Hi Mara, hospitals and clinics keep asking our distributors for a friendly wheeled guide for the entrance hall. It greets people, answers by voice and touchscreen, and leads them to the right department. It needs a head that looks at you and two arms for gestures. Plan on 400 a year. It's a mid-priced product: cost matters, but it must look finished. Distributors service it with ordinary tools.

Keep it within 620 mm wide, 650 mm long (arms down) and 1,650 mm high, and under 55 kg. It drives at 1.2 m/s and stops within 0.8 m, reaction time included. Floors are level, with 5 mm strips and 30 mm lift gaps, and it must never drive down stairs. The middle of the screen sits 0.9 to 1.2 m up, and the screen unit hangs on VESA 75. The head turns 40 degrees each way and nods 10. The arms lift forward to 70 degrees, holding a 0.2 kg leaflet at most. People will tug it: 100 N sideways on a hand must neither tip nor bend it, and forcing an arm round must not break its drive. Feet and trolleys knock the lower body with 100 N. The emergency stop must cut every motor even if one contact sticks, and staff must be able to push a dead robot away. It gets wiped with disinfectant daily.

It runs 7 hours on a charge, on 24 V. Our existing dock gives 29.4 V at 5 A through two sprung contacts at the back, one above the other, 16 mm apart and centred 57.5 mm above the floor; they reach 15 mm into the body. We assemble, wire and test in-house. Around us we have sheet metal, welding, machining, casting, extrusion, plastics moulding and forming, laminating, printing, coating and circuit board suppliers.

## Design

**What visitors and floors do to it**

The hand hangs 459 mm below a shoulder axis at 1,130 mm, so it is 671 mm above the floor. A 100 N sideways tug there heels the robot with 100 × 0.671 = 67 N m. The rated mass is 45 kg. My own estimate is nearer 48 kg, so I use whichever is worse. Braking at 1.7 m/s² takes 48 × 1.7 = 82 N, or 2.9 N m at each 140 mm wheel.

**1. Grip on strips without tipping sideways**

- Two driven wheels turn on the spot and need no steering. Casters hold the robot up fore and aft.
- Rigid drive wheels would hang clear when the casters stand on a strip, so the wheels are sprung. Four springs of about 45 N each, plus the axle's own weight, put 125 N on each tyre.
- Springing limits how much the wheels help against heeling. With one caster in front and one behind on the centreline, only the tyres resist: 250 × 0.218 = 55 N m. Even a 620 mm base gives about 63 N m. Both fail at 67.
- Four casters at x = ±138 mm, y = ±183 mm solve it. With their 16 mm trail turned inward, the limit is 250 × 0.218 + 191 × 0.122 = 78 N m.
- This works only if the axle cannot roll. Separately sprung wheels would let the body lean on its springs under the same tug. A 4.76 mm steel bar therefore joins both carriers, so the axle rises and falls as one.
- Each 6061 carrier slides on two 12 mm rods in linear ball bearings, 10 mm down and 8 mm up.

**2. Wheel power**

Hub motors give 3 N m rated and 8 N m peak, against 2.9 N m for braking. They need no gearbox or chain. The front casters carry about 120 N. A 5 mm strip asks 120 × √(2 × 31.5 × 5 − 5²) / 26.5 = 77 N, and a 30 mm gap about 65 N. At a friction of 0.6 the tyres grip with 150 N. To climb the strip itself, each drive wheel needs 125 N × 26 mm = 3.3 N m, within its peak.

**3. A tall body that opens for service**

Load-bearing shells would have to stay on during repair. I use a welded frame instead, and the shells only cover it. Four 19 mm square tubes with 1.5 mm walls stand between a foot plate and a 6.35 mm shoulder beam. Even without its cross straps, a sideways tug on a hanging arm would give each tube about 25 N × 957 mm / 572 mm³ = 42 MPa, against a yield of 235. With the arm raised, the tug also twists the frame by 100 × 0.44 = 44 N m; that stress has yet to be worked out. Battery, hub motors and chassis plate lie low.

**4. Arms that people will force**

- Lifting needs about 0.9 × 9.81 × 0.28 + 0.2 × 9.81 × 0.50 = 3.5 N m. A stepper with a 20:1 gearbox is rated at 4.5 N m.
- A forward pull of 100 N gives 46 N m. A drive that holds this would be far too heavy, and a plain small gearbox would break. A clutch slips at 5.5 N m, and the arm then turns until a 6 mm dowel meets the end of a slot in the bearing block.
- The dowel takes (46 − 5.5) / 0.0195 = 2.1 kN, which is 63 MPa on its 6 × 5.5 mm of contact with the aluminium.
- A sideways pull bypasses the clutch. The 6.35 mm 5052 spine sees 44,200 / (51 × 6.35² / 6) = 129 MPa just below its lower flange screw, where the holes leave 51 mm of width, against a yield of about 190.
- The two 6001 bearings stand 21 mm apart and take 45.9 / 0.021 = 2.2 kN each. That is close to their static rating of about 2.4 kN.

**5. A head that moves without catching fingers**

A stepper turns the head through a 3:1 belt, with 1 N m rated against about 0.1 N m to accelerate it. The shaft is hollow, so the head's leads pass along its axis and barely flex. A bus servo nods the head. With 2 kg centred about 80 mm above the axis, 15 degrees needs 0.4 N m, and the servo is limited to 0.9. The neck sleeve widens into a bowl about the nod axis, so its gap to the head stays 1.5 mm at every angle.

**6. Skins at 400 a year**

The skirt is over 700 mm tall. An injection tool of that size does not pay at this volume, and hand-laid laminate needs too much finishing. The skirt halves and base cover are vacuum formed in 3 mm ABS. Head, chest, waist, arms and screen housing are smaller, need bosses or lap joints, and are injection moulded with 2.5 mm walls. All the arm shells serve left and right. Only the thumbs are handed, and they are printed.

**7. Energy, stopping and seeing the floor**

- A 24 V, 20 Ah pack holds 480 Wh. At a mean of 67 W that is 7.2 hours when new, and too little once it has aged. I use 30 Ah, or 720 Wh. Its 42 cells of size 21700, 5 Ah each, stand in seven staggered rows of six, 143 × 137 × 70 mm, and fit a case of 150 × 150 × 82 mm.
- The stop button has two contacts. Each signals the wheel driver and drives its own relay, and the relays are in series, so either cuts the motors. The driver brakes first, and the relays open after 0.8 s.
- Without supply, other relays short the wheel and shoulder motors. Holding a release button frees the wheels for pushing.
- A lidar looks out of a slot above the base cover. A depth camera under the screen watches for stairs, with floor sensors at both ends. Without a fresh camera report, and always in reverse, speed drops to 0.2 m/s.
- Leads rise through three grommets in the deck and are tied up the frame. Network and USB run as their own cables, and numbered sleeves tell the plugs apart.

**Making**

- Plates and brackets: laser cut, bent where needed, tapped; mild steel zinc plated or powder coated, with 5052 for the arm spines, head frame and crown bracket.
- Frame: sawn tube and plate, MIG welded in a jig, with the beam and straps tapped afterwards.
- Wheel carriers and shoulder blocks: milled 6061. Posts, neck shaft and neck housing: turned 6061. Shoulder shafts: turned 42CrMo4.
- Bought: motors, driver, clutches, bearings, guide rods, casters, battery, computers, display and sensors.

**Assembly and service**

1. Fit rods and carriers to the chassis plate. Tighten the axle bar with both carriers on their buffers, so the rods line them up.
2. Add casters, springs, hub motors, driver, charging contacts, lidar and battery.
3. Fit base cover and deck, then the frame with electronics tray, shoulder drives and neck.
4. Close skirt and waist. Fit arms, chest front, screen and head.
5. Plug in the battery through the rear hatch and close the back.

The hatch reaches the power board. The battery comes out downward, so the robot must stand on a support.

**Check against the brief**

The model that follows doesn't have the wider base yet, with its anti-tip feet, added weight and contact edge, and with the charging contacts moved out to match, nor the stronger bearings and wider-set floor sensors named below. This holds up its release.

- Size: met, 550 × 580 × 1,500 mm with arms down. The wider base and its contact edge must stay within 620 × 650 mm.
- Mass: met, 45 kg rated; also at 48 kg. The weight added below brings it to an estimated 53 kg, close to the limit of 55, so it must be weighed; braking then takes 3.2 N m at each wheel, within the peak.
- Speed: met, 164 rpm × π × 0.14 m = 1.2 m/s.
- Stopping: met by calculation, 0.42 m plus 0.24 m for 0.2 s of delay = 0.66 m; to be tested, as full braking may just lift the rear casters.
- Strips and gaps: met by calculation, also with the added weight, where a strip asks 93 N against 150 N of grip; to be tested on worn tyres.
- Stairs: met by calculation, except at a slant without the camera. The camera sees 0.9 m ahead of the casters and a stop takes 0.66 m; at 0.2 m/s it takes 22 mm, and straight at an edge the floor sensors lead by at least 63 mm. In reverse, past about 25 degrees of slant, a rear caster can reach the edge before the robot stops, so the sensors must move out into line with the casters. To be tested.
- Screen: met, middle of the picture at 1,060 mm and of the housing at 1,043 mm, on VESA 75.
- Head and arms: met, 45 degrees of turn, 15 of nod, 70 of lift, with 0.2 kg. The hand is rigid, so a leaflet only rests between thumb and fingers; to be tested.
- Sideways tug: met with the arm hanging, 67 against 78 N m. Missed with the arm raised past about 40 degrees, where the hand is over 780 mm up and 100 N can tip the robot. The arms' stops end the lift at 72 degrees, where 100 N gives 99 N m; at 82 degrees it would be 107. Anti-tip feet 290 mm out round a wider base, and 5 kg more weight low in it, with feet and contact edge included, must hold that. How chassis plate, base cover and charge panel grow to carry them, clear of wheels and casters, has to be worked out. The feet must hang 8 mm up to clear strips; the lean onto them loads the lower tyre with 300 N and takes about 11 N m, which leaves 300 × 0.218 + 190 × 0.29 − 11 = 109 N m against 99, to be tested. The shoulder bearings have little margin, and nor do the ball bearings on the guide rods: 65 / (4 × 0.03) = 540 N each, against a static rating of about 600 N. Both sets must be spaced wider or made larger, and the frame's stress with the arm raised must be worked out.
- Forced arm: met by clutch and stop for 100 N at the hand; the outer shoulder bearing again takes about 2 kN.
- Knocks: met by the hem brackets, also straight at one of them. At 1.9 mm thick it would see 258 MPa from 100 N and could bend; at 3.04 mm it sees 258 × (1.9 / 3.04)² = 101 MPa, and DC01 yields at 140 or more. Skirt and base cover to be tested.
- Emergency stop: met in the circuit; to be tested with a welded relay.
- Pushing when dead: met while the release button is held; to be tested. With a flat pack the motors would stay shorted and drag, so the button has a battery of its own: three 9 V lithium blocks in series on the power board, behind the rear hatch. They last 1.2 Ah / 0.05 A = 24 hours of pushing.
- Seven hours: met, also with an aged pack: 720 × 0.8 / 69 = 8.3 hours at 80% capacity, with 2 W more for driving the added weight. A 20 Ah pack would then give 5.6. A full charge at 5 A takes a little over 6 hours.
- Dock: met, contacts at 49.5 and 65.5 mm, about 9 mm inside the cover. They must move out as far as the wider base and its contact edge do, since the dock reaches only 15 mm in.
- Service with ordinary tools: met with hex keys, screwdriver, spanners and circlip pliers; a cemented hand is replaced whole.
- Disinfectant: to be tested on the bare ABS and the acrylic eyes. Alcohol can craze both; if it does, they need a lacquer or another plastic.
- Cost: not costed; pieces, assembly and tooling spread over 400 a year must be priced before release.

Trade-offs, none of them agreed with the buyer yet:

- Fore and aft it is weaker: 191 × 0.167 / 1.043 = 31 N at the screen lifts a pair of casters, and an estimated 60 N tips it with the wheels held. The anti-tip feet and the added weight raise the latter to 50 × 9.81 × 0.29 / 1.043 = 136 N, less the lean.
- There is no bumper. A contact edge round the base cover must stop the wheels; its force is to be tested. At full speed it comes too late, as braking takes 0.42 m, so the controller must be given a rule that slows the robot to 0.2 m/s when the lidar sees anything within 1 m in its way. That takes 0.41 m plus 0.24 m for the delay.
- Nothing holds it on a slope when off. I have to ask whether it is ever parked on a ramp; that would take a parking brake.
- A raised arm sinks without power, with at most 3.5 / 0.18 = 19 N at the screen's edge. If the buyer wants it held, each shoulder needs a brake.
- The arm passes the screen's edge at 26 mm, too wide to trap a finger. A 16 inch display would leave only 5 mm, so I use a 14 inch one, 43 mm narrower, and accept a 49 mm band of bezel under its picture. A hand can still be caught between arm and screen, where only the clutch limits the force, to 5.5 / 0.138 = 40 N going up and, with the weight of arm and leaflet, (5.5 + 3.5) / 0.18 = 50 N going down. ISO/TS 15066 allows 140 N on an adult's hand, but children will touch it too, so this hazard stays open until it is assessed for them.

design.py (build123d, millimetres) builds the pieces and their assembly, and ends with product, the parts list, where each made piece names the folder of its shop programs. Its other words: bodies: what moves as one, the first standing still; joins: how the copies of a body hold; joints: a tree, each at 0 in the pose drawn; stops: copies that meet at the end of a range; couples: gears, screws, belts and cables; rolls: how it runs on the floor; springs: their two ends; order: each copy with the way it comes from, and how far; show: about six seconds of the product at work; along: threaded on before the wire is fixed; yearly: how many are made in a year; spec: the ratings, loads, sizes and flows of such a product; drives: what moves each axis; tools: tool points with their payload; unit: two parts of one bought reducer or screw; harnesses: wires and cables with their ends, holds and runs, cut to length. Part 1 of 5:

FILE: design.py
"""Hospital guide and reception robot: a sprung differential drive under a bell skirt, a chest screen, two gesture arms and a head that turns and nods."""

import math
from bisect import bisect
from functools import cache

from build123d import *


# ---------------------------------------------------------------- skins
# Rows: height, half width, depth in front, depth behind, fullness (2 is an ellipse), shift of the parting.
SKIRT = (
    (25, 275, 290, 290, 2, 0), (88, 266, 281, 281, 2, 0), (132, 258, 272, 272, 2, 0), (188, 243, 258, 258, 2, 0),
    (257, 222, 240, 240, 2, 0), (326, 203, 222, 222, 2, 0), (395, 188, 205, 205, 2, 0), (464, 178, 190, 190, 2, 0),
    (550, 171, 173, 173, 2, 0), (653, 167, 156, 156, 2.1, 0), (704, 164, 147, 147, 2.2, 0), (750, 160, 136, 136, 2.3, 0),
    (780, 151, 122, 122, 2.3, 0), (797, 143, 109, 109, 2.3, 0), (811, 132, 92, 92, 2.3, 0), (823, 116, 72, 72, 2.3, 0), (831, 101, 56, 56, 2.3, 0))
TORSO = (
    (790, 123, 100, 100, 2.3, 0), (823, 124, 101, 100, 2.3, 0), (876, 127, 105, 101, 2.3, 0), (909, 132, 110, 102, 2.3, 0),
    (980, 147, 121, 105, 2.5, 0), (1050, 166, 126, 108, 2.8, 0), (1100, 175, 122, 108, 3, 0), (1145, 177, 110, 104, 3, 0),
    (1160, 176, 102, 101, 2.8, 0), (1172, 168, 94, 97, 2.6, 0), (1184, 144, 85, 92, 2.4, 0), (1198, 117, 72, 84, 2.3, 0),
    (1210, 104, 60, 73, 2.3, 0), (1218, 97, 52, 64, 2.3, 0), (1222, 90, 46, 57, 2.3, 0))
HEAD = (
    (1246, 45, 70, 60, 2, 0), (1250, 51, 83, 63, 2, 0), (1256, 58, 93, 68, 2, 0), (1269, 71, 102, 79, 2, 0), (1289, 88, 107, 94, 2.1, 0),
    (1310, 103, 110, 106, 2.2, 0), (1335, 114, 111, 116, 2.2, 0), (1375, 121, 109, 123, 2.1, 0), (1410, 119, 104, 121, 2.1, 0),
    (1441, 108, 93, 110, 2, 0), (1461, 92, 79, 94, 2, 0), (1478, 71, 61, 73, 2, 0), (1491, 46, 40, 47, 2, 0), (1498, 22, 20, 22, 2, 0), (1500, 5, 5, 5, 2, 0))
# A limb is drawn with its outer side toward -y and its shoulder axis at z = 0; the shift is then the distance from the robot's middle.
UPPER_ARM = (
    (-245, 32, 24, 17, 2.5, -222), (-205, 32.5, 27, 23, 2.5, -219), (-176, 33, 31, 21, 2.5, -217), (-120, 39, 35, 18, 2.5, -213), (-85, 42, 37, 18, 2.6, -209),
    (-47, 44, 37, 22, 2.8, -204), (-13, 44, 31, 19, 3, -199), (5, 41, 25, 16, 2.8, -196), (22, 32, 15, 12, 2.5, -192), (32, 21, 10, 9, 2.2, -189), (37, 12, 7, 6, 2.1, -187))
FOREARM = (
    (-445, 27, 25, 25, 2.3, -220), (-438, 30, 29, 28, 2.3, -221), (-426, 32, 32, 31, 2.3, -222), (-390, 33, 32, 32, 2.3, -225), (-322, 34, 31, 31, 2.4, -231),
    (-254, 35, 30, 26, 2.5, -233), (-215, 35, 31, 27, 2.5, -231), (-195, 34, 30, 25, 2.5, -228), (-175, 33, 25, 21, 2.5, -224))
PALM = ((-503, 26, 9, 3, 3, -223), (-499, 31, 17, 6, 3, -223), (-492, 33, 21, 12, 3, -223), (-480, 33, 23, 32, 2.8, -223), (-462, 29, 24, 30, 2.4, -223), (-445.5, 25, 21, 27, 2.3, -223))
FINGER = ((-558, 2, 2, 2, 2, -223), (-555, 4.5, 4.5, 5.5, 2, -223), (-548, 6.5, 9, 9, 2, -223), (-535, 7, 14, 10, 2, -223), (-515, 7, 17, 8, 2, -223), (-496, 7, 16, 7, 2, -223), (-486, 6, 13, 7, 2, -223))
FINGERS = ((-23.4, 8), (-7.8, 0), (7.8, 0), (23.4, 8))  # place across the hand and shortening
# The thumb: (height, place across the hand, distance from the robot's middle, half width, half thickness) from root to tip.
THUMB = ((-474, -12, 205, 8, 6), (-482, -12, 202, 11, 9), (-492, -14, 199, 11, 10), (-503, -17, 194, 10, 7.5), (-520, -19, 191, 9, 6.5), (-535, -20, 190, 7.5, 6),
         (-541, -20, 191, 5, 4), (-544, -20, 191, 2, 2))
THUMB_WELL, THUMB_SOCKETS, PEG_END = 11, ((-12, -484), (12, -484)), 221  # the palm serves both hands: one well takes the thumb's peg, the other a screw
# Locks of the fringe: (height, middle, half width) from tip to root.
LOCKS = (
    ((1335, -101, 2), (1375, -100, 13), (1415, -88, 17), (1450, -66, 20), (1485, -38, 14)),
    ((1384, -64, 1), (1405, -57, 11), (1430, -49, 15), (1460, -43, 14), (1490, -24, 10)),
    ((1394, -22, 1), (1415, -19, 8), (1440, -17, 11), (1465, -15, 11), (1492, -8, 8)),
    ((1366, -2, 1), (1390, 9, 11), (1420, 18, 17), (1455, 20, 20), (1492, 10, 12)),
    ((1380, 80, 1), (1400, 72, 8), (1430, 64, 12), (1460, 55, 12), (1488, 30, 10)),
    ((1325, 97, 2), (1370, 100, 13), (1415, 94, 14), (1450, 78, 14), (1482, 48, 12)))
LOCK_RISE = 8
EYE_X, EYE_Z, EYE_W, EYE_H, EYE_RIM = 50, 1353, 42, 52, 1.5
EYE_Y, EYE_TURN = -98, 21
NOSE_Z, LIP_Z = 1316, 1282
COLLAR_EDGE = ((1140, 34), (1165, 37), (1187, 51), (1214, 79), (1230, 86))  # height, half width

WALL = 2.5  # mouldings
FORMED_WALL = 3
DRAFT = 1.5
SEAM, BODY_SEAM = 0.1, 0.6  # half the gap between two shell halves; waist and chest take up the welded frame's scatter there
REBATE, LIP, LIP_HIGH = 1.15, (1.25, 2.35), 2  # lap joints: the front half's rebate and the rear half's lip, measured in from the skin
WAIST_LAPS, CHEST_LAPS, HEAD_LAPS = ((830, 960),), ((958, 1099), (1162, 1212)), ((1270, 1304), (1441, 1493))  # heights
BOND = 0.1  # glue line
BIG = 2000
LOW = (Align.CENTER, Align.CENTER, Align.MIN)
FRONT, REAR = -1, 1
SIDES = (1, -1)  # the robot's left and right

# ---------------------------------------------------------------- shells
BASE_HEM, BASE_EDGE = 25, 7
FRONT_WINDOW = (0, 50, 13)  # length of the cutter's path, height of its middle, height
REAR_WINDOW = (96, 57.5, 39)
WINDOW_CUTTER, CUTTER_OFF = 50, 17  # the windows' ends follow a disc cutter
BASE_OPENING = ((32, -160), (32, -108), (140, -108), (194, -94), (234, -73), (245, -61), (245, 61), (234, 74), (190, 88), (170, 92), (102, 232))
OPENING_CORNER, LIDAR_HOLE, PRESS_NUT = 8, 65, 4.2
SKIRT_HEM, SKIRT_TOP = 132, 800
LAP, LAP_LEVELS = (24, 2, 120), {FRONT: 320, REAR: 460}  # strips behind the skirt's seams: width, thickness, length; lower ends
TRIM_LINE = ((0, 162), (79, 177), (130, 215), (149, 280), (151, 360), (151, 450), (152, 550), (156, 612), (161, 656))
TRIM_WIDE, TRIM_THICK = 10, 3.5
SONAR_Z, SONAR_BEZEL, SONAR_WINDOW, SONAR_PITCH, SONAR_EYE = 394, (70, 38, 11), (60, 30, 8), 28, 21
SONAR_Y, SONAR_SCREWS = -192, ((0, 10), (0, -10))
HATCH_Z, HATCH, HATCH_LAP = 420, (190, 330, 24), 16
HATCH_SCREWS = [(x, HATCH_Z + z) for x in (-60, 60) for z in (-173, 173)]
VENT, VENT_ROWS, VENT_X = (44, 4), (280, 289, 298, 307, 530, 539, 548, 557, 566), (-52, 0, 52)
HIP_LINE = ((0, 728), (63, 745), (106, 773), (170, 812))
WAIST_TOP, SHELL_GAP = 966, 1
CHEST_LINE = ((0, 865), (63, 882), (102, 912), (150, 962))
BACK_LINE = ((0, 915), (63, 920), (102, 931), (150, 955))
CHEST_TOP, NECK_HOLE, SHOULDER_HOLE = 1221, 91, 53
CHEST_FALL = {FRONT: 14, REAR: 1}  # of its top, in degrees: the neckline dips in front, which leaves a finger's room under the nodding chin
COLLAR_PLAN, COLLAR_WALL = ((34, -103), (38, -96), (51, -80), (66, -60), (78, -36), (81, 0)), 2
COLLAR_BACK = 52
STOP_Z, STOP_Y, RELEASE_X, RELEASE_Y = 872, 88, -48, 80
BUTTON_WELLS = ((0, STOP_Y, 48, 22.3), (RELEASE_X, RELEASE_Y, 28, 19.2))  # stop (IEC 60947-5-1) and brake release: place, floor, well, panel hole
WELL, BOSS = 9, 7  # screw wells and bosses for 3.5 mm tapping screws
PILOT, PILOT_DRAFT = {2.9: 2.35, 3.5: 2.85}, 0.6
SLEEVE_D, SLEEVE_FLARE, SLEEVE_Z = 78, 87, (1209, 1221, 1233, 1256)  # heights: foot, start and end of the flare, top
# Inside the head the sleeve widens to a bowl about the nod axis. The head's opening follows it, so their gap is the same at every angle and too narrow for a finger.
BOWL, BOWL_GAP = (41.5, 36, 69), 1.5  # half width, radius where it is widest, outer radius
BOWL_RIM = ((-80, 1274), (-25, 1262), (25, 1262), (80, 1292))  # seen from the side
JAW_RISE = {FRONT: 1, REAR: 12}  # of the head's underside, in degrees
EAR_Z, EAR_X, EAR_D, EAR_RING, EAR_DEEP = 1375, 133, 115, 104, (10, 22)
EAR_BLEND = ((125, 51.5, 51.5), (92, 57, 73))  # the head swells out to each ear ring: distance from the middle, half depth, half height
EAR_LAND = 20  # depth of the flats on the pod's rim, where it is gated
# A bead inside each pod snaps 0.5 over four barbs on the ear ring, and so hoops the head's halves together. Radius and depth under the pod's face.
EAR_BARB, BARB_WIDE = ((51.5, 6.8), (53.5, 5.2), (53.5, 4.6), (52.3, 2.8), (51.5, 2.8)), 12
EAR_BEAD = ((54.2, 4.7), (53, 5.7), (53, 6.3), (54.5, 9.2))
EYE_SEAT, EYE_THICK, EYE_CROWN = 0.6, 4.2, 120
CROWN_PORT, CROWN_HOLES = 2.5, ((-27, 9), (-11, 25), (11, 25), (27, 9))  # microphone ports
ELBOW = Plane((0, -227, -208), z_dir=(0, 60, 43))  # the slanted seam
ARM_SCREWS = {UPPER_ARM: (-97, -165), FOREARM: (-310, -395), PALM: (-459,)}
ARM_LAPS = {UPPER_ARM: (-205, 22), FOREARM: (-436, -215), PALM: (-488, -450)}
SCREEN_Z, SCREEN_Y, SCREEN = 1043, -170, (339, 252, 14)  # narrow enough to leave 26 mm beside a passing arm
LIT, LIT_UP, CAMERA_UP, CAMERA_D = (302, 188), 17, 118, 7
BEZEL_DEEP, SCREEN_DEEP, SCREEN_EDGE = 12, 34, 4
BEZEL_WELL, BEZEL_SCREWS = 7.6, [(x, y) for x in (-161.5, 161.5) for y in (-104, 0, 104)]
# The floor camera looks down through a notch in the housing's underside, which also clears the bezel's gate mark.
FLOOR_EYE, FLOOR_EYE_Y, FLOOR_EYE_GLASS, FLOOR_EYE_PLAY = (48, 14, 12), -116, 44, 0.4
FLOOR_EYE_SCREWS, LEAD_PORT, LEAD_PORT_Y = [(s * 29, FLOOR_EYE_Y) for s in SIDES], (14, 12, 4), -46
MOUNT, VESA = 100, [(x, y) for x in (-37.5, 37.5) for y in (-37.5, 37.5)]  # VESA 75, M4
PORT_WINDOW, TABLET_SCREWS, TABLET_UP = (58, 44, 5), [(x, y) for x in (-66, 66) for y in (-44, 44)], 13
RIB, RIB_TOP, RIBS_X, RIBS_Y = 1.6, 14, (-110, -37.5, 37.5, 110), (-84, -58, -37.5, -26, 26, 37.5, 58)  # they tie the VESA bosses to the rim
PROP_D, PROP_PAD, PROPS = 14, 3, [(x, y) for x in (-138, -62, 62, 138) for y in (-71, 102)]  # props with rubber pads clamp the display against the bezel
PANEL_EDGES, LEDGES = (155, -85, 113.5), (120, 52)  # the display's side, foot and top; places of the bezel's ribs under and beside it
BAR, BAR_HIGH, BAR_EDGE, BAR_HOLE, BAR_HOLES = (188, 20, 4.5), 20, 3, 4, (-75, -25, 25, 75)
BAR_SCREW, BAR_PORT = 86, 47
BAR_FIXING = ((-BAR_SCREW, 3.9), (BAR_SCREW, 3.9), (BAR_PORT, 10))  # place and diameter

# ---------------------------------------------------------------- base
THIN, SHEET, PLATE, HEAVY, THICK = 1.52, 1.9, 3.04, 4.76, 6.35  # stock gauges
CLINCH = {3: (4.2, 6.3, 1.5), 4: (5.4, 7.9, 2)}  # self-clinching nuts: hole, body, height
NUT_HOLE = {d: size[0] for d, size in CLINCH.items()}
CLEAR = {3: 3.4, 3.5: 3.9, 4: 4.5, 5: 5.5, 6: 6.6, 8: 9}
PITCH, CORE = {3: 0.5, 4: 0.7, 5: 0.8, 6: 1, 8: 1.25}, {3: 2.5, 4: 3.3, 5: 4.2, 6: 5, 8: 6.8}
LEAD_IN, PRESS, SLIP = 0.5, 0.02, 0.03  # chamfers; interference of pressed rings and dowels; a dowel's play in the piece that it locates
SUNK, HEAD_DOWN = 2.24, 0.2  # head of an ISO 10642 screw, in diameters, and how far it lies under the skin
CHASSIS_Z, CHASSIS = 30, (262, 277)
FLOOR = CHASSIS_Z + HEAVY
SHORT_PILLAR, LONG_PILLAR, BOARD_PILLAR, PILLAR_STUD = 50, 80, 8, 6  # M4 hexagon pillars
COVER_PILLARS = ((-62, -135), (62, -135), (-212, 100), (212, 100))
BASE_TOP = FLOOR + SHORT_PILLAR + FORMED_WALL
POST_D, POST_LONG, POST_THREAD, POSTS = 15.875, 98, 18, [(x, y) for x in (-120, 120) for y in (-96, 96)]
DECK_Z, DECK = FLOOR + POST_LONG, (250, 264)
DECK_TOP = DECK_Z + PLATE
DECK_PORTS, GROMMET = ((0, -134), (-36, 135), (36, 135)), 38
WHEEL_D, WHEEL_WIDE, WHEEL_X, AXLE_D, AXLE_FLATS, AXLE_END = 140, 46, 218, 15, 12, 161  # the track is as wide as the base cover allows
AXLE_Z = WHEEL_D / 2
ROD_X, ROD_Y, ROD_D, ROD_THREAD = 175, 42, 12, 15  # the rods stand between chassis plate and deck
ROD_SPIGOT, ROD_STUD, ROD_FLATS = (8, 3.5), 10, (10, 3, 10)  # g6 spigot: diameter, length; with its M8 thread; spanner flats and their ends under the top
BUSH_D, BUSH_LONG, BUSH_PLAY = 21, 30, 0.03  # two LM12UU linear ball bearings on each rod, and room for their retaining compound
CARRIER, CARRIER_Z, CLAMP_SCREWS = (28, 158, 62), 48, [(x, y) for x in (-6, 6) for y in (-15, 15)]
CLAMP, CLAMP_THICK, CLAMP_GAP, CLAMP_THREAD = (28, 46, 3), 12.7, 0.5, 13  # the gap lets the clamp squeeze the axle's flats
CARRIER_CORNER, AXLE_SEAT, DROOP, BUMP = 6, AXLE_D + 0.2, 10, 8
# The bar passes in front of the battery and makes both carriers one axle, which can rise but not roll: the robot leans on its drive wheels, not on their springs.
AXLE_BAR_HIGH, AXLE_BAR_UPS, AXLE_BAR_THREAD = 54, (12, 50), 13
# 45 N a spring as fitted: each tyre bears 125 N, and the casters keep 220 N of the weight.
SPRING_D, SPRING_WIRE, SPRING_COILS, SPRING_FREE = 18, 1.8, 9, 60
SPRING_Y, SPRING_Z, SPRING_POCKET, CAP_FLANGE = 14, 86, 19, 3
SPRING_LONG = DECK_Z - CAP_FLANGE - SPRING_Z
CASTER_R, CASTER_ANGLES, CASTER_HIGH, CASTER_D, TRAIL = 229, (37, 143, 217, 323), 80, 63, 16  # they swivel 3 mm inside the base cover
CASTER_PLATE, CASTER_PLATE_THICK, CASTER_SCREWS = (50, 50, 5), 2.5, [(x, y) for x in (-18, 18) for y in (-18, 18)]
BRIDGE_SPAN, BRIDGE_WIDE, BRIDGE_SCREWS = 108, 50, ((-71, 0), (71, 0))
BATTERY, BATTERY_LEAD, FOAM = (150, 150, 82), (-52, 50), 3.5
BAY, BATTERY_TRAY, BAY_SCREWS = (152, 198, 6), (190, 210, 8), [(x, y) for x in (-86, 86) for y in (-60, 60)]
STRAP_SCREWS = [(x, y) for x in (-20, 20) for y in (-88, 88)]
LIDAR_Y, LIDAR_D, LIDAR_Z, LIDAR_TOP = -235, 62, 64, 130
LIDAR_SCREWS, SEAT_SCREWS = [(x, y) for x in (-22, 22) for y in (-22, 22)], [(x, y) for x in (-48, 48) for y in (-15, 15)]
SEAT, SEAT_NOSE, SEAT_BAY = (72, 55), 32, (82, 90, 5)
RANGER, RANGER_EAR, RANGER_SCREWS = (29.5, 13, 13.5), 1.5, ((-18.5, 0), (18.5, 0))
CLIFF, CLIFF_SCREWS, CLIFF_WINDOW = (16, 12, 10), ((-12, 0), (12, 0)), (12, 8, 2.5)  # the floor sensors
CLIFF_AT = {FRONT: (70, -252), REAR: (56, 230)}  # ahead of the casters and behind them
BEACON, BEACON_Y, BEACON_SCREWS = (40, 14, 20), 252, ((-26, 0), (26, 0))  # the dock sensor, on the deck's rear edge
BEACON_WINDOW, BEACON_Z = (38, 14, 5), DECK_TOP + BEACON[2] / 2
DRIVER_Y, DRIVER, DRIVER_SCREWS = 180, (90, 76, 30), ((0, -44), (0, 44))
DRIVER_PLUG, DRIVER_TOP_PLUGS = (28, 18), ((-30, -10), (30, -10))
DRIVER_HATCH, DRIVER_HATCH_Y, KEY_HOLE = (104, 78, 8), 202, 10
PANEL_Y, PANEL_SCREWS, SOCKET_X, BUTTON_X = 264, ((-30, 249), (30, 249)), -52, 52
PAD, PAD_SCREW, CONTACT, CONTACT_UP, CONTACT_SCREW = (76, 34, 8), 31, (50, 9), 8, 17
CONTACT_SLEEVE = 4.5  # brass sleeves take the contact screws' load off the acetal
SLOT_WALL, WALL_TABS = ((252, -1), (247, -70), (45, -180)), (0.25, 0.75)

# ---------------------------------------------------------------- frame and electrics
TUBE, TUBE_WALL, UPRIGHT_LONG, UPRIGHT_X, UPRIGHT_Y = 19.05, 1.5, 957, 77, 40
TUBE_CORNER, TUBE_VENT = 2, (4, 25)
FOOT_TOP = DECK_TOP + PLATE
BEAM_Z = FOOT_TOP + UPRIGHT_LONG
BEAM_TOP = BEAM_Z + THICK
RUNG_LEVELS = (450, 800)
STRAP, STRAP_INNER, STRAP_OUTER = (210, 18), 61, 96
STRAP_Y = UPRIGHT_Y + TUBE / 2 + HEAVY
TRAY_LEVELS, HIP_LEVEL, WAIST_LEVEL, CHEST_LEVELS = (205, 605), 716, 952, (1023, 1063)
HEM_SCREW, HIP_SCREW_Z, HIP_SHELF, TAB_WIDE = (236, 153), 746, 732, 14
HEM_FOOT, TAB_GAP = ((0, -13), (0, -24)), 0.25
TRAY_WIDE, TRAY_Y = 280, STRAP_Y + SHEET
PCB = 1.6
POWER_BOARD, POWER_Z, POWER_SCREWS = (180, 130), 325, [(x, y) for x in (-84, 0, 84) for y in (-59, 59)]
JOINT_BOARD, JOINT_SCREWS = (140, 90), [(x, z - SCREEN_Z) for x in (-STRAP_INNER, STRAP_INNER) for z in CHEST_LEVELS]
BOARD_KEY_HOLE = 7  # a key reaches the screen's screws through the joint board
# Sockets of the boards: kind, place, nets in the order of the pins. No plug fits a socket of a higher voltage.
ARM_BUS, HANDS = ("VARM", "GND", "RUN_2", "BUS_A", "BUS_B"), ((1, "left", 1), (2, "right", -1))
POWER_SOCKETS = {
    "J1": ("XT60", (64, -50), ("GND", "BAT")), "J2": ("XT30", (80, 36), ("GND", "JACK")), "J3": ("XT60 F", (24, -50), ("GND", "VMOT")),
    "J4": ("JST XH", (-27, -55), ("GND", "BUS_A", "BUS_B", "RUN_1", "RUN_2")), "J5": ("JST VH", (-13, -50), ("VKEY", "VSW")),
    "J6": ("JST PH", (-76, -2), tuple(net for signal in ("RANGE", "FLOOR_1", "FLOOR_2") for net in ("+5V", "GND", signal))),
    "J7": ("JST PH", (-80, 10), ("+5V", "TRIG", "ECHO", "GND")), "J8": ("JST XH", (20, 50), ("+12V", "GND", "BUS_A", "BUS_B")), "J9": ("JST XH", (-60, 52), ("+12V", "GND")),
    "J10": ("JST XH", (66, 52), ("+12V_SCREEN", "GND")), "J11": ("JST VH", (44, 54), ARM_BUS), "J12": ("JST PH", (52.4, 38), ("VLOOP", "RUN_1", "VLOOP", "RUN_2", "BLANK", "VPUSH", "PUSH")),
    "J13": ("XT30 F", (67, 36), ("GND", "DOCK")), "J14": ("JST PH", (-80, 22), ("+5V", "BEACON_1", "BEACON_2", "GND")),
    "J17": ("JST PH", (-48, -58), tuple(net for signal in ("FLOOR_3", "FLOOR_4") for net in ("+5V", "GND", signal))),
    **{ref: ("JST VH", (x, -45), tuple(f"{hand}_{net}" for net in ("U", "DRIVE_U", "V", "V", "DRIVE_W", "W"))) for ref, hand, x in (("J15", "LEFT", -73), ("J16", "RIGHT", -46))}}
JOINT_SOCKETS = {
    "J1": ("JST VH", (54, -37), ARM_BUS), "J8": ("JST XH", (5, 37), ("GND", "+5V", "SERVO")),
    **{ref: ("JST XH", (x, 37), tuple(f"{axis}_{coil}" for coil in ("1A", "1B", "2A", "2B"))) for ref, axis, x in (("J2", "LEFT", -10), ("J3", "RIGHT", 20), ("J4", "NECK", -25))},
    **{ref: ("JST PH", (x, 37), ("+5V", "GND", f"{axis}_HOME")) for ref, axis, x in (("J5", "LEFT", -61), ("J6", "RIGHT", 61), ("J7", "NECK", -49))}}
# Units on the tray: place (x, z) and case (width, height, depth).
COMPUTER, ROUTER, SPEAKER = ((-46, 475), (116, 80, 38)), ((78, 475), (56, 76, 24)), ((-62, 565), (80, 40, 60))
LUG, PORT_UP = 7, 14
# Sockets: name, place along the case, the way it faces (1 is up), size of the mouth.
COMPUTER_PORTS = (("supply", 0, -1, (12.7, 6.1)), ("lidar", 36, -1, (13, 6)), ("net", -49, 1, (12, 9)), ("floor", -33, 1, (13, 6)))
ROUTER_PORTS = (("supply", 0, -1, (7.7, 6.1)), ("computer", 14, 1, (12, 9)), ("screen", -14, 1, (12, 9)))
TABLET, EDGE_PORTS, EDGE_PORT_Z, DISPLAY_PORT_Y = (142, 98), ((-30, (21, 1.2)), (4, (6.6, 4.4)), (38, (6.6, 4.4))), 19.7, 104
TABLET_PORTS = (("supply", (-17, -10), (7.7, 6.1)), ("net", (16, -8), (12, 9)), ("sound", (-2, -10), (6.2, 4.9)), ("head", (0, 10), (10.2, 4.9)))

# ---------------------------------------------------------------- shoulders and neck
AXIS_UP = 28
SHOULDER_Z = BEAM_TOP + AXIS_UP
SWING = (-20, 70)
NEMA, NEMA_LONG, NEMA_PILOT, NEMA_THREAD, NEMA_SCREWS = 42, 40, 22, 4.5, [(x, y) for x in (-15.5, 15.5) for y in (-15.5, 15.5)]  # NEMA 17
GEAR_FACE, GEAR_LONG, GEAR_D, GEAR_CIRCLE, STUB_D, STUB_FLAT = 82, 37, 42, 32, 8, 3.5
GEAR_RATIO, MOTOR_FEET = 20, ((67, -26), (67, 26))
PILOT_PLAY = 0.2  # of the gearbox's pilot in its bracket
COUPLING, COUPLING_SCREWS = (86, 144, 32), (92, 138)  # the clutch and its coupling are 58 long
# The clutch, as diameter and end of each part: hub, adjusting nut, disc springs, pressure plate, lining, driven plate, lining, flange. Its springs press with 520 N.
CLUTCH_STACK = ((24, 97), (34, 104), (38, 109), (44, 112), (42, 114), (44, 118), (42, 120), (44, 124))
CROSS_DISC, CROSS_TENON, CROSS_PLAY = (125, 131), (8, 2), 0.1  # the Oldham disc takes up to 1 mm of offset between gearbox and shaft
BLOCK_X, BLOCK_WIDE, BLOCK_UP, BLOCK_SCREWS = (156, 185), 52, 26, [(x, y) for x in (148, 162) for y in (-18, 18)]
BLOCK_FOOT, BEAM_END = (141, 10), 169  # the foot's tip and height; past the beam the block is round, and reaches through the chest into the arm
SWITCH_SCREWS, SPACER_D, BLOCK_THREAD = ((162, -5), (162, 5)), 17, {5: 11, 3: 6}
BLOCK_BORE = 24
B6001, B6805, B688 = (12, 28, 8, 17.1), (25, 37, 7, 28.8), (8, 16, 5, 10.6)  # bore, outside, width, inner ring
NOD_SEAT = B688[1] - PRESS / 2  # M7, for the thin ring of the F688 bearing
SHAFT_END, SHAFT_THREAD, SHAFT_FLAT, VANE_X, VANE_D = 131.5, (144.5, 153), 5, 152.5, 34
# The hard stop: a dowel through spine and flange runs in an arc slot of the block, whose ends it meets 2.5 degrees past the range.
STOP_PIN, STOP_PIN_R, STOP_SLOT, OVERRUN = (6, 18), 19.5, (6.35, 6.5), 2  # the slot's width and depth
STOP_PIN_BACK, STOP_SWEEP = sum(SWING) / 2, (SWING[1] - SWING[0]) / 2 + OVERRUN
FLANGE_X, FLANGE_D, FLANGE_CIRCLE, FLANGE_PILOT = (186, 192), 50, 30, 12
SPINE_X, SPINE_BENDS, SPINE_RADIUS = 226, (-28, -78), 1.5  # the radius is in thicknesses
SPINE_EDGE = ((21, 22), (36, -9), (31, -20), (31, -90), (24, -165), (14, -450), (18, -478), (18, -492))  # half width and height
NECK_PILLARS = [(x, y) for x in (-40, 40) for y in (-38, 42)]
NECK_Z = BEAM_TOP + LONG_PILLAR
TURN, NOD = 45, 15
BELT_PITCH, BELT_WIDE, TEETH, BELT_CENTRES, BELT_UP = 2, 6, (60, 20), 58.6, 10.5  # a 200 mm 2GT belt
MOTOR_SLIDE = (5.5, 1.5)  # inward, so that the belt passes over the small pulley's flange, and outward, to tension it
NECK_SPACER, HOUSING_CIRCLE, NECK_BORE, NECK_HUB, NECK_RIM, RIM_UP, NECK_UP = 8, 53, 18, 46, 60, 18, 52.5
HUB_STEP, SLEEVE_PLAY = (42, WALL + 0.1), 0.15  # the sleeve's web lies in this step, free of the yoke screws' load
NECK_GAP, NECK_CORNER, NECK_THREAD, CLIP = TURN + 18, 4, 11, (23.9, 1.2)
NECK_STOP_Y, NECK_STOP_WIDE, NECK_SWITCH = -27, 14, ((41, -7), (41, 7))
SWITCH_PLANE = Plane.XY.rotated((0, 0, NECK_GAP - 90))  # the switch looks at one edge of the rim's gap: light to the left of home, dark to the right
YOKE_X, YOKE_WIDE, YOKE_SCREWS = 25, 40, [(x, y) for x in (12, -12) for y in (-12, 12)]
YOKE_PIN, YOKE_PIN_IN, YOKE_PINS = (3, 8), 5, [(x, y) for x in (5, -5) for y in (-15.5, 15.5)]  # two dowels locate each cheek on the hub
YOKE_PIN_HOLE = 3.15  # reamed in the cheeks, with room for the zinc and for the scatter of the dowels' distance
YOKE_Z, SERVO_SEAT, SERVO_SPINE = NECK_Z + NECK_UP, (20.6, 40.6), 28
NOD_Z, SERVO_SCREWS, HORN_UP, HORN_CIRCLE = 1290, [(x, y) for x in (-5, 5) for y in (-14, 34)], 17, 14  # a standard 40 x 20 servo
CHEEK_X = YOKE_X + HORN_UP
NOD_STOP_R = 22  # a second nod pin runs in an arc slot and stops the head 2 degrees past its range
WEB_Y, FACE_SCREWS, BROW_Z = -82, ((-22, 1342), (22, 1342), (-22, 1386), (22, 1386)), 1418
CROWN_Z, CROWN_BACK, CROWN_PILLARS, HEAD_SCREWS = 1402, 84, ((-20, 8), (20, 8)), ((-20, 1420), (20, 1420))
CROWN_PLUG_Y, SET_SCREW_UP = -18, 8
# Cable tie bridges
TRAY_TIES = ((-102, 245), (-102, 335), (102, 228), (92, 590), (-124, 410), (-124, 500), (-124, 590))
TIE_BAR_X, TIE_BAR_Z, CHEEK_TIE_Z, TIE_MOUNT = 36, 222, 1272, 4
TIE_BARS = [(s * TIE_BAR_X, TIE_BAR_Z) for s in SIDES]


# ---------------------------------------------------------------- lofted skins
def sin(angle):
    return math.sin(math.radians(angle))


def cos(angle):
    return math.cos(math.radians(angle))


def tan(angle):
    return math.tan(math.radians(angle))


def ease(t):
    t = min(max(t, 0), 1)
    return t * t * (3 - 2 * t)


def mound(dx, dz, wide, high):
    return math.exp(-(dx / wide) ** 2 - (dz / high) ** 2)


@cache
def fine(rows):
    """Rows about a millimetre apart, on smooth curves that pass through the given ones and never overshoot them."""
    steps = [math.hypot(b[0] - a[0], max(abs(v - u) for u, v in zip(a[1:], b[1:]))) for a, b in zip(rows, rows[1:])]
    rates = [[(v - u) / h for u, v in zip(a, b)] for a, b, h in zip(rows, rows[1:], steps)]
    slopes = [rates[0], *([2 * p * q / (p + q) if p * q > 0 else 0 for p, q in zip(a, b)] for a, b in zip(rates, rates[1:])), rates[-1]]
    out = []
    for k, h in enumerate(steps):
        for t in (i / math.ceil(h) for i in range(math.ceil(h))):
            out.append(tuple((1 + 2 * t) * (1 - t) ** 2 * a + t * (1 - t) ** 2 * h * p + t * t * (3 - 2 * t) * b + t * t * (t - 1) * h * q
                             for a, b, p, q in zip(rows[k], rows[k + 1], slopes[k], slopes[k + 1])))
    return [*out, rows[-1]]


def row_at(table, z):
    k = min(max(bisect(table, (z,)), 1), len(table) - 1)
    a, b = table[k - 1], table[k]
    return tuple(u + (v - u) * (z - a[0]) / (b[0] - a[0]) for u, v in zip(a, b))


def spot(row, angle, side):
    """The point of a section at an angle from the parting. The section leans in from the parting, for draft."""
    z, half, front, back, n, mid = row
    depth = front if side == FRONT else back
    reach = (abs(cos(angle)) ** n + abs(sin(angle)) ** n) ** (-1 / n)
    u, v = reach * cos(angle), reach * sin(angle)
    return u * (half - tan(2 * DRAFT) * min(depth, half) * v * math.exp(-3 * v)), mid + side * depth * v, z


def sunk(table, k, angle, side, inset):
    """That point of row k moved inward, square to the skin, as (z, x, y)."""
    here = spot(table[k], angle, side)
    a = [p - q for p, q in zip(spot(table[k], angle + 0.2, side), spot(table[k], angle - 0.2, side))]
    b = [p - q for p, q in zip(spot(table[min(k + 1, len(table) - 1)], angle, side), spot(table[max(k - 1, 0)], angle, side))]
    normal = (a[1] * b[2] - a[2] * b[1], a[2] * b[0] - a[0] * b[2], a[0] * b[1] - a[1] * b[0])
    x, y, z = (p - side * inset * n / math.hypot(*normal) for p, n in zip(here, normal))
    return z, x, y


def sections(rows, side, inset, z0, z1, step, columns, past):
    """The points of evenly spaced level sections through one half of a skin, which runs past the parting by an angle."""
    table = fine(rows)
    lines = [[sunk(table, k, (180 + 2 * past) * i / columns - past, side, inset) for k in range(len(table))] for i in range(columns + 1)]
    levels = [z0, *(p[0] for p in lines[0] if z0 + 0.01 < p[0] < z1 - 0.01), z1]
    count = max(round(len(levels) / step), 4)
    heights = [row_at(list(enumerate(levels)), i * (len(levels) - 1) / count)[1] for i in range(count + 1)]
    return [[(*row_at(line, z)[1:], z) for line in lines] for z in heights]


def curve(points):
    return Edge.make_spline([Vector(p) for p in points], parameters=[i / (len(points) - 1) for i in range(len(points))])


def vault(grid):
    """A solid that arches through rows of points and is closed straight across their ends."""
    sheet = Face.make_gordon_surface([curve(points) for points in grid], [curve([points[k] for points in grid]) for k in (0, -1)])
    first, last, left, right = (sheet.edges().sort_by_distance(spot)[0] for spot in (grid[0][2], grid[-1][2], grid[2][0], grid[2][-1]))
    ends = [Face(Wire([edge, Edge.make_line(edge @ 1, edge @ 0)])) for edge in (first, last)]
    return Solid(Shell([sheet, Face.make_surface_from_curves(left, Edge(right.wrapped.Reversed())), *ends])).fix()


@cache
def skin(rows, side, inset, z0, z1, relief=None, step=14, columns=28, past=2):
    """One half of a body between two heights, inset from its skin. relief(x, z) raises the front."""
    grid = sections(rows, side, inset, z0, z1, step, columns, past * (1 + inset / 5))
    if relief:
        grid = [[(x, y - relief(x, z) * ease(-y / 45), z) for x, y, z in points] for points in grid]
    return vault(grid)


def skin_y(rows, side, x, z):
    """Where the skin lies in y."""
    row, low, high = row_at(fine(rows), z), 0, 180
    for _ in range(40):
        angle = (low + high) / 2
        low, high = (angle, high) if spot(row, angle, side)[0] > x else (low, angle)
    return spot(row, angle, side)[1]


def on_skin(rows, side, x, z):
    """The tangent plane there: its z points outward and its x is level."""
    across = Vector(1, skin_y(rows, side, x + 0.5, z) - skin_y(rows, side, x - 0.5, z), 0)
    upward = Vector(0, skin_y(rows, side, x, z + 0.5) - skin_y(rows, side, x, z - 0.5), 1)
    return Plane((x, skin_y(rows, side, x, z), z), x_dir=across * -side, z_dir=across.cross(upward) * -side)


def face_relief(x, z):
    """Fringe, nose, lips, chin and the flat eye sockets with their rims."""
    bare = 1
    for lock in LOCKS:
        if z > lock[0][0]:
            _, middle, half = row_at(fine(lock), z)
            t = min(abs(x - middle) / (half + 4), 1)
            bare *= 1 - (1 - t ** 3) ** 2 * ease((z - lock[0][0]) / 22)
    crown = ease((z - 1452) / 28)
    hair = LOCK_RISE * (1 - bare * (1 - crown)) * ease((1520 - z) / 70)
    nose = 12 * mound(x, z - NOSE_Z, 11, 16 if z > NOSE_Z else 9) + 3 * mound(x, z - NOSE_Z - 22, 10, 22)
    lips = 4 * mound(x, z - LIP_Z - 4, 13, 5) + 4 * mound(x, z - LIP_Z + 7, 10, 5.5)
    rise = hair + nose + lips + 2 * mound(x, z - 1256, 20, 10)
    from_eye = math.hypot((abs(x) - EYE_X) / (EYE_W / 2), (z - EYE_Z) / (EYE_H / 2))
    socket = ease((1.65 - from_eye) / 0.55)
    if socket:
        rise += socket * (skin_y(HEAD, FRONT, x, z) - EYE_Y - (abs(x) - EYE_X) * tan(EYE_TURN) - rise)
    return rise + EYE_RIM * ease(1 - abs(from_eye - 1.4) / 0.35)


def lapel_relief(x, z):
    """The lapels that stand up beside the collar."""
    beside = abs(x) - row_at(fine(COLLAR_EDGE), z)[1]
    return 5 * ease((beside - 3) / 12) * ease((72 - (z - 1187) * 1.1 - beside) / 16) * ease((z - 1130) / 40)


# ---------------------------------------------------------------- features
CUT = Mode.SUBTRACT
MIDDLE = ((0, 0),)


def ring_of(d, count=4, start=45):
    return [(d / 2 * cos(start + 360 * k / count), d / 2 * sin(start + 360 * k / count)) for k in range(count)]


def shifted(spots, dx, dy):
    return [(x + dx, y + dy) for x, y in spots]


def both_ways(half):
    """A line given from the middle outward, with its mirror image before it."""
    return [*((-x, y) for x, y in half[::-1] if x), *half]


def block(xs, ys, zs, mode=Mode.ADD):
    """A box between limits; a single number is a width about the middle."""
    limits = [sorted(v) if isinstance(v, tuple) else (-v / 2, v / 2) for v in (xs, ys, zs)]
    with Locations(tuple(low for low, _ in limits)):
        Box(*(high - low for low, high in limits), align=Align.MIN, mode=mode)


def stud(d, z0, z1, spots=MIDDLE, on=Plane.XY, mode=Mode.ADD):
    with Locations(*[on.location * Pos(x, y, min(z0, z1)) for x, y in spots]):
        Cylinder(d / 2, abs(z1 - z0), align=LOW, mode=mode)


def bore(d, z0, z1, spots=MIDDLE, on=Plane.XY):
    stud(d, z0, z1, spots, on, CUT)


def drafted(d, z0, z1, spots=MIDDLE, on=Plane.XY, mode=Mode.ADD, draft=1):
    """A moulded boss or well: d across at z0, and wider toward z1."""
    ends = (d / 2, d / 2 + abs(z1 - z0) * tan(draft))
    with Locations(*[on.location * Pos(x, y, min(z0, z1)) for x, y in spots]):
        Cone(*(ends if z1 > z0 else ends[::-1]), abs(z1 - z0), align=LOW, mode=mode)


def pilot(d, mouth, floor, spots, on=Plane.XY):
    """Cored holes for tapping screws."""
    drafted(PILOT[d], mouth, floor, spots, on, CUT, -PILOT_DRAFT)


def outline(points, on=Plane.XY, radius=0):
    with BuildSketch(on, mode=Mode.PRIVATE) as sketch:
        with BuildLine():
            Polyline(*points, close=True)
        make_face()
        if radius:
            fillet(sketch.vertices(), radius)
    return sketch.sketch


def rounded(size, on=Plane.XY, spots=MIDDLE, grow=0):
    """Rectangles (width, height, corner radius) on a plane."""
    with BuildSketch(on, mode=Mode.PRIVATE) as sketch:
        with Locations(*spots):
            RectangleRounded(size[0] + 2 * grow, size[1] + 2 * grow, size[2] + grow)
    return sketch.sketch


def window(size, on=Plane.XY, spots=MIDDLE, deep=BIG):
    extrude(rounded(size, on, spots), deep, both=True, mode=CUT)


def trim_to(points, on, radius=3):
    extrude(outline(points, on, radius), BIG, both=True, mode=Mode.INTERSECT)


def turned(profile, mode=Mode.ADD):
    revolve(outline(profile, Plane.XZ), Axis.Z, mode=mode)


def folded(points, t, on, radius=1):
    """The section of a bent sheet. The points follow one face, the metal lies on their left, and the inside radius is in thicknesses."""
    line = [Vector(p) for p in points]
    ways = [(b - a).normalized() for a, b in zip(line, line[1:])]
    lefts = [Vector(-w.Y, w.X) for w in ways]
    other = [p + (a + b) * (t / (1 + a.dot(b))) for p, a, b in zip(line, [lefts[0], *lefts], [*lefts, lefts[-1]])]
    with BuildSketch(on, mode=Mode.PRIVATE) as sketch:
        Polygon(*line, *other[::-1], align=None)
        for k in range(1, len(line) - 1):
            inner, outer = (other[k], line[k]) if ways[k - 1].cross(ways[k]).Z > 0 else (line[k], other[k])
            fillet(sketch.vertices().sort_by_distance(inner)[0], radius * t)
            fillet(sketch.vertices().sort_by_distance(outer)[0], (radius + 1) * t)
    return sketch.sketch


def hat(span, high, foot, t, on):
    """A top-hat section: span and high are inside sizes, foot is the reach from the middle."""
    half = span / 2
    return folded([(-foot, 0), (-half, 0), (-half, high), (half, high), (half, 0), (foot, 0)], t, on)


def tie_bridges(spots, on=Plane.XY, deep=10):
    """Pairs of slots for cable ties, for bundles that run along the plane's y."""
    window((4, 8, 1.5), on, [(x + dx, y) for x, y in spots for dx in (-5, 5)], deep)


def parting(side, gap=SEAM):
    return Plane((0, side * gap, 0), z_dir=(0, side, 0))


def lap_joint(rows, side, spans, gap=SEAM, inset=0):
    """Along both edges of a half shell: the rear half's lip, or the front half's rebate for it."""
    table = fine(rows)
    if side == REAR:
        corners = ((LIP[0], gap + 0.3), (LIP[1], gap + 0.3), (LIP[1], -LIP_HIGH), (LIP[0] + 0.1, -LIP_HIGH))
    else:
        corners = ((REBATE, 0.5), (WALL + 1, 0.5), (WALL + 1, -LIP_HIGH - 2 * gap), (REBATE + 0.05, -LIP_HIGH - 2 * gap))
    strips = []
    for first, last in ([bisect(table, (z,)) for z in span] for span in spans):
        count = max((last - first) // 6, 4)
        stations = [first + round((last - first) * i / count) for i in range(count + 1)]
        rings = [[(*sunk(table, k, 0, side, inset + deep)[:2], table[k][5] + y) for deep, y in corners] for k in stations]
        for s in SIDES:
            rails = [curve([(s * x, y, z) for z, x, y in line]) for line in zip(*rings)]
            ends = [Face(Wire.make_polygon([rail @ at for rail in rails])) for at in (0, 1)]
            strips.append(Solid(Shell([*(Face.make_surface_from_curves(rails[k - 1], rails[k]) for k in range(4)), *ends])).fix())
    add(strips, mode=Mode.ADD if side == REAR else CUT)


def below(line):
    """All that lies under a symmetric curve, seen from the front."""
    points = both_ways(line)
    with BuildSketch(Plane.XZ, mode=Mode.PRIVATE) as sketch:
        with BuildLine():
            Spline(*points)
            Polyline(points[-1], (points[-1][0], 0), (points[0][0], 0), points[0])
        make_face()
    return sketch.sketch


def wells(spots, floor, side, wall, d=WELL):
    """Screw wells from the outside of a shell down to WALL short of y = floor. With wall: their bodies, which stand in its room."""
    drafted(d + 2 * wall, -floor - side * (WALL - wall), -floor - side * 110, spots, Plane.XZ, CUT)


def countersunk(d, planes, deep):
    """Seats for ISO 10642 screws, square to a skin."""
    hole, rim = CLEAR[d] / 2, SUNK * d / 2
    profile = [(0, -deep), (hole, -deep), (hole, hole - rim - HEAD_DOWN), (rim, -HEAD_DOWN), (rim, 2), (0, 2)]
    for plane in planes:
        revolve(outline(profile, Plane(plane.origin, x_dir=plane.y_dir, z_dir=plane.x_dir)), Axis(plane.origin, plane.z_dir), mode=CUT)


# ---------------------------------------------------------------- base cover and skirt
def base_body(inset, hem=BASE_HEM):
    (z0, a0, b0), (z1, a1, b1) = SKIRT[0][:3], SKIRT[1][:3]
    with BuildPart(mode=Mode.PRIVATE) as body:
        for z in (hem, BASE_TOP - inset):
            with BuildSketch(Plane.XY.offset(z)):
                Ellipse(*(low + (high - low) * (z - z0) / (z1 - z0) - inset for low, high in ((a0, a1), (b0, b1))))
        loft(ruled=True)
        fillet(body.edges().group_by(Axis.Z)[-1], BASE_EDGE - inset)
    return body.part


def cutter_y(side, opening):
    """Where the middle of the disc cutter runs for a window in the base cover."""
    return side * round(abs(skin_y(SKIRT, side, (opening[0] + WINDOW_CUTTER) / 2, opening[1])) + CUTTER_OFF + (3 if opening[0] else 0))

@cache
def make_base_cover():
    with BuildPart() as cover:
        add(base_body(0))
        add(base_body(FORMED_WALL, BASE_HEM - 5), mode=CUT)
        extrude(outline(both_ways(BASE_OPENING), Plane.XY.offset(BASE_TOP), OPENING_CORNER), 5, both=True, mode=CUT)
        bore(LIDAR_HOLE, BASE_TOP - 5, BASE_TOP, [(0, LIDAR_Y)])
        bore(CLEAR[4], BASE_TOP - 5, BASE_TOP, COVER_PILLARS)
        for side, opening in ((FRONT, FRONT_WINDOW), (REAR, REAR_WINDOW)):
            with BuildSketch(Plane.XY.offset(opening[1])):
                with Locations((0, cutter_y(side, opening))):
                    SlotCenterToCenter(opening[0], WINDOW_CUTTER) if opening[0] else Circle(WINDOW_CUTTER / 2)
            extrude(amount=opening[2] / 2, both=True, mode=CUT)
    return cover.part


def skirt_seats(side):
    """Two screws at the hem and one under the waist."""
    return [*(on_skin(SKIRT, side, s * HEM_SCREW[0], HEM_SCREW[1]) for s in SIDES), on_skin(SKIRT, side, 0, HIP_SCREW_Z)]


def hatch_seats():
    return [on_skin(SKIRT, REAR, x, z) for x, z in HATCH_SCREWS]


def skirt_hem(side):
    return SKIRT_HEM if side == FRONT else BASE_TOP + 0.5


def skirt_half(side, opening, height):
    with BuildPart() as shell:
        add(skin(SKIRT, side, 0, skirt_hem(side), SKIRT_TOP, step=18))
        add(skin(SKIRT, side, FORMED_WALL, skirt_hem(side) - 2, SKIRT_TOP + 2, step=18), mode=CUT)
        split(bisect_by=parting(side).offset(SEAM))
        window(opening, Plane.XZ, [(0, height)])
        countersunk(4, skirt_seats(side), 6)
        if side == REAR:
            window(BEACON_WINDOW, Plane.XZ, [(0, BEACON_Z)])
            for seat in hatch_seats():
                bore(PRESS_NUT, -6, 1, on=seat)  # for M3 broaching nuts
    return shell.part


@cache
def make_skirt_front():
    return skirt_half(FRONT, SONAR_WINDOW, SONAR_Z)


@cache
def make_skirt_rear():
    return skirt_half(REAR, HATCH, HATCH_Z)


def on_skirt(sketch, side, thick, z0, z1):
    """A layer that lies on the skirt, within an outline."""
    extrude(sketch, -side * 300, dir=(0, -1, 0))
    add(skin(SKIRT, side, -BOND - thick, z0, z1), mode=Mode.INTERSECT)
    add(skin(SKIRT, side, -BOND, z0 - 2, z1 + 2), mode=CUT)


@cache
def make_apron_trim():
    """A domed strip, stuck on along the edge of the apron."""
    line = Edge.make_spline([Vector(p) for p in both_ways(TRIM_LINE)])
    grid = []
    for k in range(41):
        seat, before, after = (on_skin(SKIRT, FRONT, *tuple(line @ min(max(k / 40 + step, 0), 1))[:2]) for step in (0, -0.002, 0.002))
        across = seat.z_dir.cross(after.origin - before.origin).normalized()
        grid.append([seat.origin + across * (TRIM_WIDE / 2 * u) + seat.z_dir * (BOND + TRIM_THICK * (1 - u * u)) for u in (1, 0.5, 0, -0.5, -1)])
    with BuildPart() as trim:
        add(vault(grid))
    return trim.part


@cache
def make_seam_strip(side):
    """Stuck inside one skirt half, it laps the other, so that neither edge can be pushed in alone."""
    wide, thick, long = LAP
    table = fine(SKIRT)
    with BuildPart() as strip:
        rings = []
        for z in (LAP_LEVELS[side] + long * k / 4 for k in range(5)):
            k, reach = bisect(table, (z,)), math.degrees(wide / 2 / row_at(table, z)[2])
            across = ((reach, FRONT), (0, FRONT), (reach, REAR))
            points = [row_at([sunk(table, i, *way, FORMED_WALL + BOND + deep) for i in range(k - 4, k + 5)], z)[1:]
                      for deep, ways in ((0, across), (thick, across[::-1])) for way in ways]
            rings.append(outline(points, Plane.XY.offset(z)))
        loft(rings)
    return strip.part


@cache
def make_sonar_bezel():
    eyes, screws = [(s * SONAR_PITCH / 2, SONAR_Z) for s in SIDES], shifted(SONAR_SCREWS, 0, SONAR_Z)
    with BuildPart() as bezel:
        on_skirt(rounded(SONAR_BEZEL, Plane.XZ, [(0, SONAR_Z)]), FRONT, WALL, SONAR_Z - 40, SONAR_Z + 40)
        for x, z in screws:
            drafted(5.8, -SONAR_Y, 1.3 - skin_y(SKIRT, FRONT, x, z), [(x, z)], Plane.XZ)
            pilot(2.9, -SONAR_Y, -skin_y(SKIRT, FRONT, x, z) - 0.5, [(x, z)], Plane.XZ)
        bore(SONAR_EYE + 0.6, 0, 300, eyes, Plane.XZ)
    return bezel.part


@cache
def make_rear_cover():
    with BuildPart() as cover:
        on_skirt(rounded(HATCH, Plane.XZ, [(0, HATCH_Z)], HATCH_LAP), REAR, FORMED_WALL, HATCH_Z - 200, HATCH_Z + 200)
        window((*VENT, 1.9), Plane.XZ, [(x, z) for x in VENT_X for z in VENT_ROWS])
        countersunk(3, [seat.offset(BOND + FORMED_WALL) for seat in hatch_seats()], 6)
    return cover.part


# ---------------------------------------------------------------- waist, chest and collar
def waist_bodies(side, inset):
    """The hip yoke, which lies over the skirt, and the waist band, which runs up under the chest."""
    return (skin(SKIRT, side, inset - WALL - SHELL_GAP, HIP_LINE[0][1] - 12 - inset, SKIRT[-1][0] - 1 - inset / 2, step=7),
            skin(TORSO, side, inset + WALL + SHELL_GAP, TORSO[0][0] + 5 - inset, WAIST_TOP + inset))


def strap_spots(*levels):
    return [(s * STRAP_OUTER, z) for z in levels for s in SIDES]


def waist_half(side):
    buttons = BUTTON_WELLS if side == REAR else ()
    with BuildPart() as shell:
        add(list(waist_bodies(side, 0)))
        with BuildPart(mode=CUT):
            add(list(waist_bodies(side, WALL)))
            wells(strap_spots(WAIST_LEVEL), side * STRAP_Y, side, WALL)
            for x, floor, d, _ in buttons:
                wells([(x, STOP_Z)], floor, side, WALL, d)
        wells(strap_spots(WAIST_LEVEL), side * STRAP_Y, side, 0)
        bore(CLEAR[4], -BIG, BIG, strap_spots(WAIST_LEVEL), Plane.XZ)
        for x, floor, d, hole in buttons:
            wells([(x, STOP_Z)], floor, side, 0, d)
            bore(hole, -BIG, BIG, [(x, STOP_Z)], Plane.XZ)
        split(bisect_by=parting(side, BODY_SEAM))
        extrude(below(HIP_LINE), BIG, both=True, mode=CUT)
        lap_joint(TORSO, side, WAIST_LAPS, BODY_SEAM, WALL + SHELL_GAP)
    return shell.part


@cache
def make_waist_front():
    return waist_half(FRONT)


@cache
def make_waist_rear():
    return waist_half(REAR)


def chest_body(side, inset, z0=CHEST_LINE[0][1] - 10):
    """The chest under its top, which falls away from the parting."""
    body = skin(TORSO, side, inset, z0 - inset, TORSO[-1][0] - inset, lapel_relief if side == FRONT else None, 7, 56 if side == FRONT else 28)
    return body.split(Plane((0, 0, CHEST_TOP - inset), z_dir=(0, side * tan(CHEST_FALL[side]), 1)), Keep.BOTTOM)


def chest_ports(mode, grow=0):
    stud(NECK_HOLE + grow, CHEST_TOP - 25, CHEST_TOP + 50, mode=mode)
    stud(SHOULDER_HOLE + grow, -BIG, BIG, [(0, SHOULDER_Z)], Plane.YZ, mode)


def chest_half(side, hem):
    with BuildPart() as shell:
        add(chest_body(side, 0))
        with BuildPart(mode=CUT):
            add(chest_body(side, WALL))
            wells(strap_spots(*CHEST_LEVELS), side * STRAP_Y, side, WALL)
        wells(strap_spots(*CHEST_LEVELS), side * STRAP_Y, side, 0)
        bore(CLEAR[4], -BIG, BIG, strap_spots(*CHEST_LEVELS), Plane.XZ)
        split(bisect_by=parting(side, BODY_SEAM))
        extrude(below(hem), BIG, both=True, mode=CUT)
        chest_ports(CUT)
        lap_joint(TORSO, side, CHEST_LAPS, BODY_SEAM)
        if side == FRONT:
            window((MOUNT + 4, MOUNT + 4, 2), Plane.XZ, [(0, SCREEN_Z)])
    return shell.part


@cache
def make_chest_front():
    return chest_half(FRONT, CHEST_LINE)


@cache
def make_chest_rear():
    return chest_half(REAR, BACK_LINE)


def collar_body(inset, more=0):
    """The top of the chest as the collar covers it: the bib in front, the flat behind."""
    with BuildPart(mode=Mode.PRIVATE) as body:
        add(chest_body(FRONT, inset, COLLAR_EDGE[0][0] - more))
        split(bisect_by=Plane.XZ)
        top, reach = CHEST_TOP - inset, COLLAR_BACK + 10 + more
        block(2 * (COLLAR_PLAN[-1][0] + 4 + more), (0, reach), (top - 20 - 3 * more, top))
    return body.part


@cache
def make_collar():
    with BuildPart() as collar:
        with BuildSketch(Plane.XY.offset(COLLAR_EDGE[0][0] + 5)):
            with BuildLine():
                for s in SIDES:
                    Spline(*[(s * x, y) for x, y in COLLAR_PLAN])
                Line((-COLLAR_PLAN[0][0], COLLAR_PLAN[0][1]), COLLAR_PLAN[0])
                add(Edge.make_ellipse(COLLAR_PLAN[-1][0], COLLAR_BACK, start_angle=0, end_angle=180))
            make_face()
            Circle(NECK_HOLE / 2 - 0.5, mode=CUT)
            Rectangle(NECK_HOLE - 1, BIG, align=(Align.CENTER, Align.MIN), mode=CUT)  # open at the nape, to slide off with the chest
        extrude(amount=100)
        add(collar_body(-BOND - COLLAR_WALL), mode=Mode.INTERSECT)
        add(collar_body(-BOND), mode=CUT)
        block(BIG, (0, BIG), (0, CHEST_TOP - 10), CUT)
    return collar.part


# ---------------------------------------------------------------- neck and head
def bowl_body(grow):
    """The half of a round-edged drum about the nod axis that lies under it."""
    half, widest, reach = BOWL
    with BuildPart(mode=Mode.PRIVATE) as body:
        with BuildSketch(Plane.XY.offset(NOD_Z)):
            with BuildLine():
                edge = EllipticalCenterArc((0, widest), half + grow, reach - widest + grow, start_angle=0, arc_size=180)
                Polyline(edge @ 0, (half + grow + 1, 0), (-half - grow - 1, 0), edge @ 1)
            make_face()
        revolve(axis=Axis((0, 0, NOD_Z), (-1, 0, 0)), revolution_arc=180)
    return body.part


def sleeve_body(inset):
    (foot, start, end, top), flare, r = SLEEVE_Z, SLEEVE_FLARE / 2 - inset, SLEEVE_D / 2 - inset
    with BuildPart(mode=Mode.PRIVATE) as body:
        turned([(0, foot - inset), (flare, foot - inset), (flare - 0.3, start), (r, end), (r + 0.3, top), (0, top)])
        add(bowl_body(-inset))
    return body.part


def over_bowl(rise=0):
    """All that lies over the bowl's rim, seen from the side."""
    return outline([*shifted(BOWL_RIM, 0, rise), (BOWL_RIM[-1][0], BIG), (BOWL_RIM[0][0], BIG)], Plane.YZ)


WEB_Z = YOKE_Z - HUB_STEP[1]


@cache
def make_neck_sleeve():
    with BuildPart() as sleeve:
        add(sleeve_body(0))
        with BuildPart(mode=CUT):
            add(sleeve_body(WALL))
            block(BIG, BIG, (WEB_Z, WEB_Z + WALL), CUT)
        extrude(over_bowl(), SLEEVE_D, both=True, mode=CUT)
        for s in SIDES:  # two ribs clock it on the cheeks' feet
            block(YOKE_WIDE - 4, (s * (YOKE_WIDE / 2 + SLEEVE_PLAY), s * (YOKE_WIDE / 2 + WALL)), (WEB_Z, YOKE_Z + WALL))
        bore(HUB_STEP[0] + 2 * SLEEVE_PLAY, WEB_Z, YOKE_Z + WALL)
    return sleeve.part


def head_body(side, inset):
    """Half the head with its ear rings."""
    low, high = HEAD[0][0] + inset, HEAD[-1][0] - inset
    with BuildPart(mode=Mode.PRIVATE) as body:
        add(skin(HEAD, side, inset, low, high, face_relief, 4, 88, 4) if side == FRONT else skin(HEAD, side, inset, low, high, step=10, past=4))
        split(bisect_by=Plane((0, 0, low + 0.2), z_dir=(0, -side * tan(JAW_RISE[side]), 1)))
        stud(EAR_RING - 2 * inset, WALL + BOND - EAR_X - inset, EAR_X - WALL - BOND + inset, [(0, EAR_Z)], Plane.YZ)
        for s in SIDES:
            for x, deep, high in EAR_BLEND:
                with BuildSketch(Plane((s * (x - 0.6 * inset), 0, EAR_Z), x_dir=(0, -side, 0), z_dir=(s, 0, 0))):
                    Ellipse(deep - 0.85 * inset, high - 0.85 * inset)
            loft(ruled=True)
    return body.part


def ear_barbs(side):
    with BuildPart(mode=Mode.PRIVATE) as barbs:
        for s in SIDES:
            revolve(outline([(s * (EAR_X - deep), EAR_Z + r) for r, deep in EAR_BARB], Plane.XZ), Axis((0, 0, EAR_Z), (1, 0, 0)))
        for s in SIDES:
            block(BIG, (side * BARB_WIDE / 2, side * EAR_D), (EAR_Z + s * BARB_WIDE / 2, EAR_Z + s * EAR_D), CUT)
        split(bisect_by=parting(side))
    return barbs.part
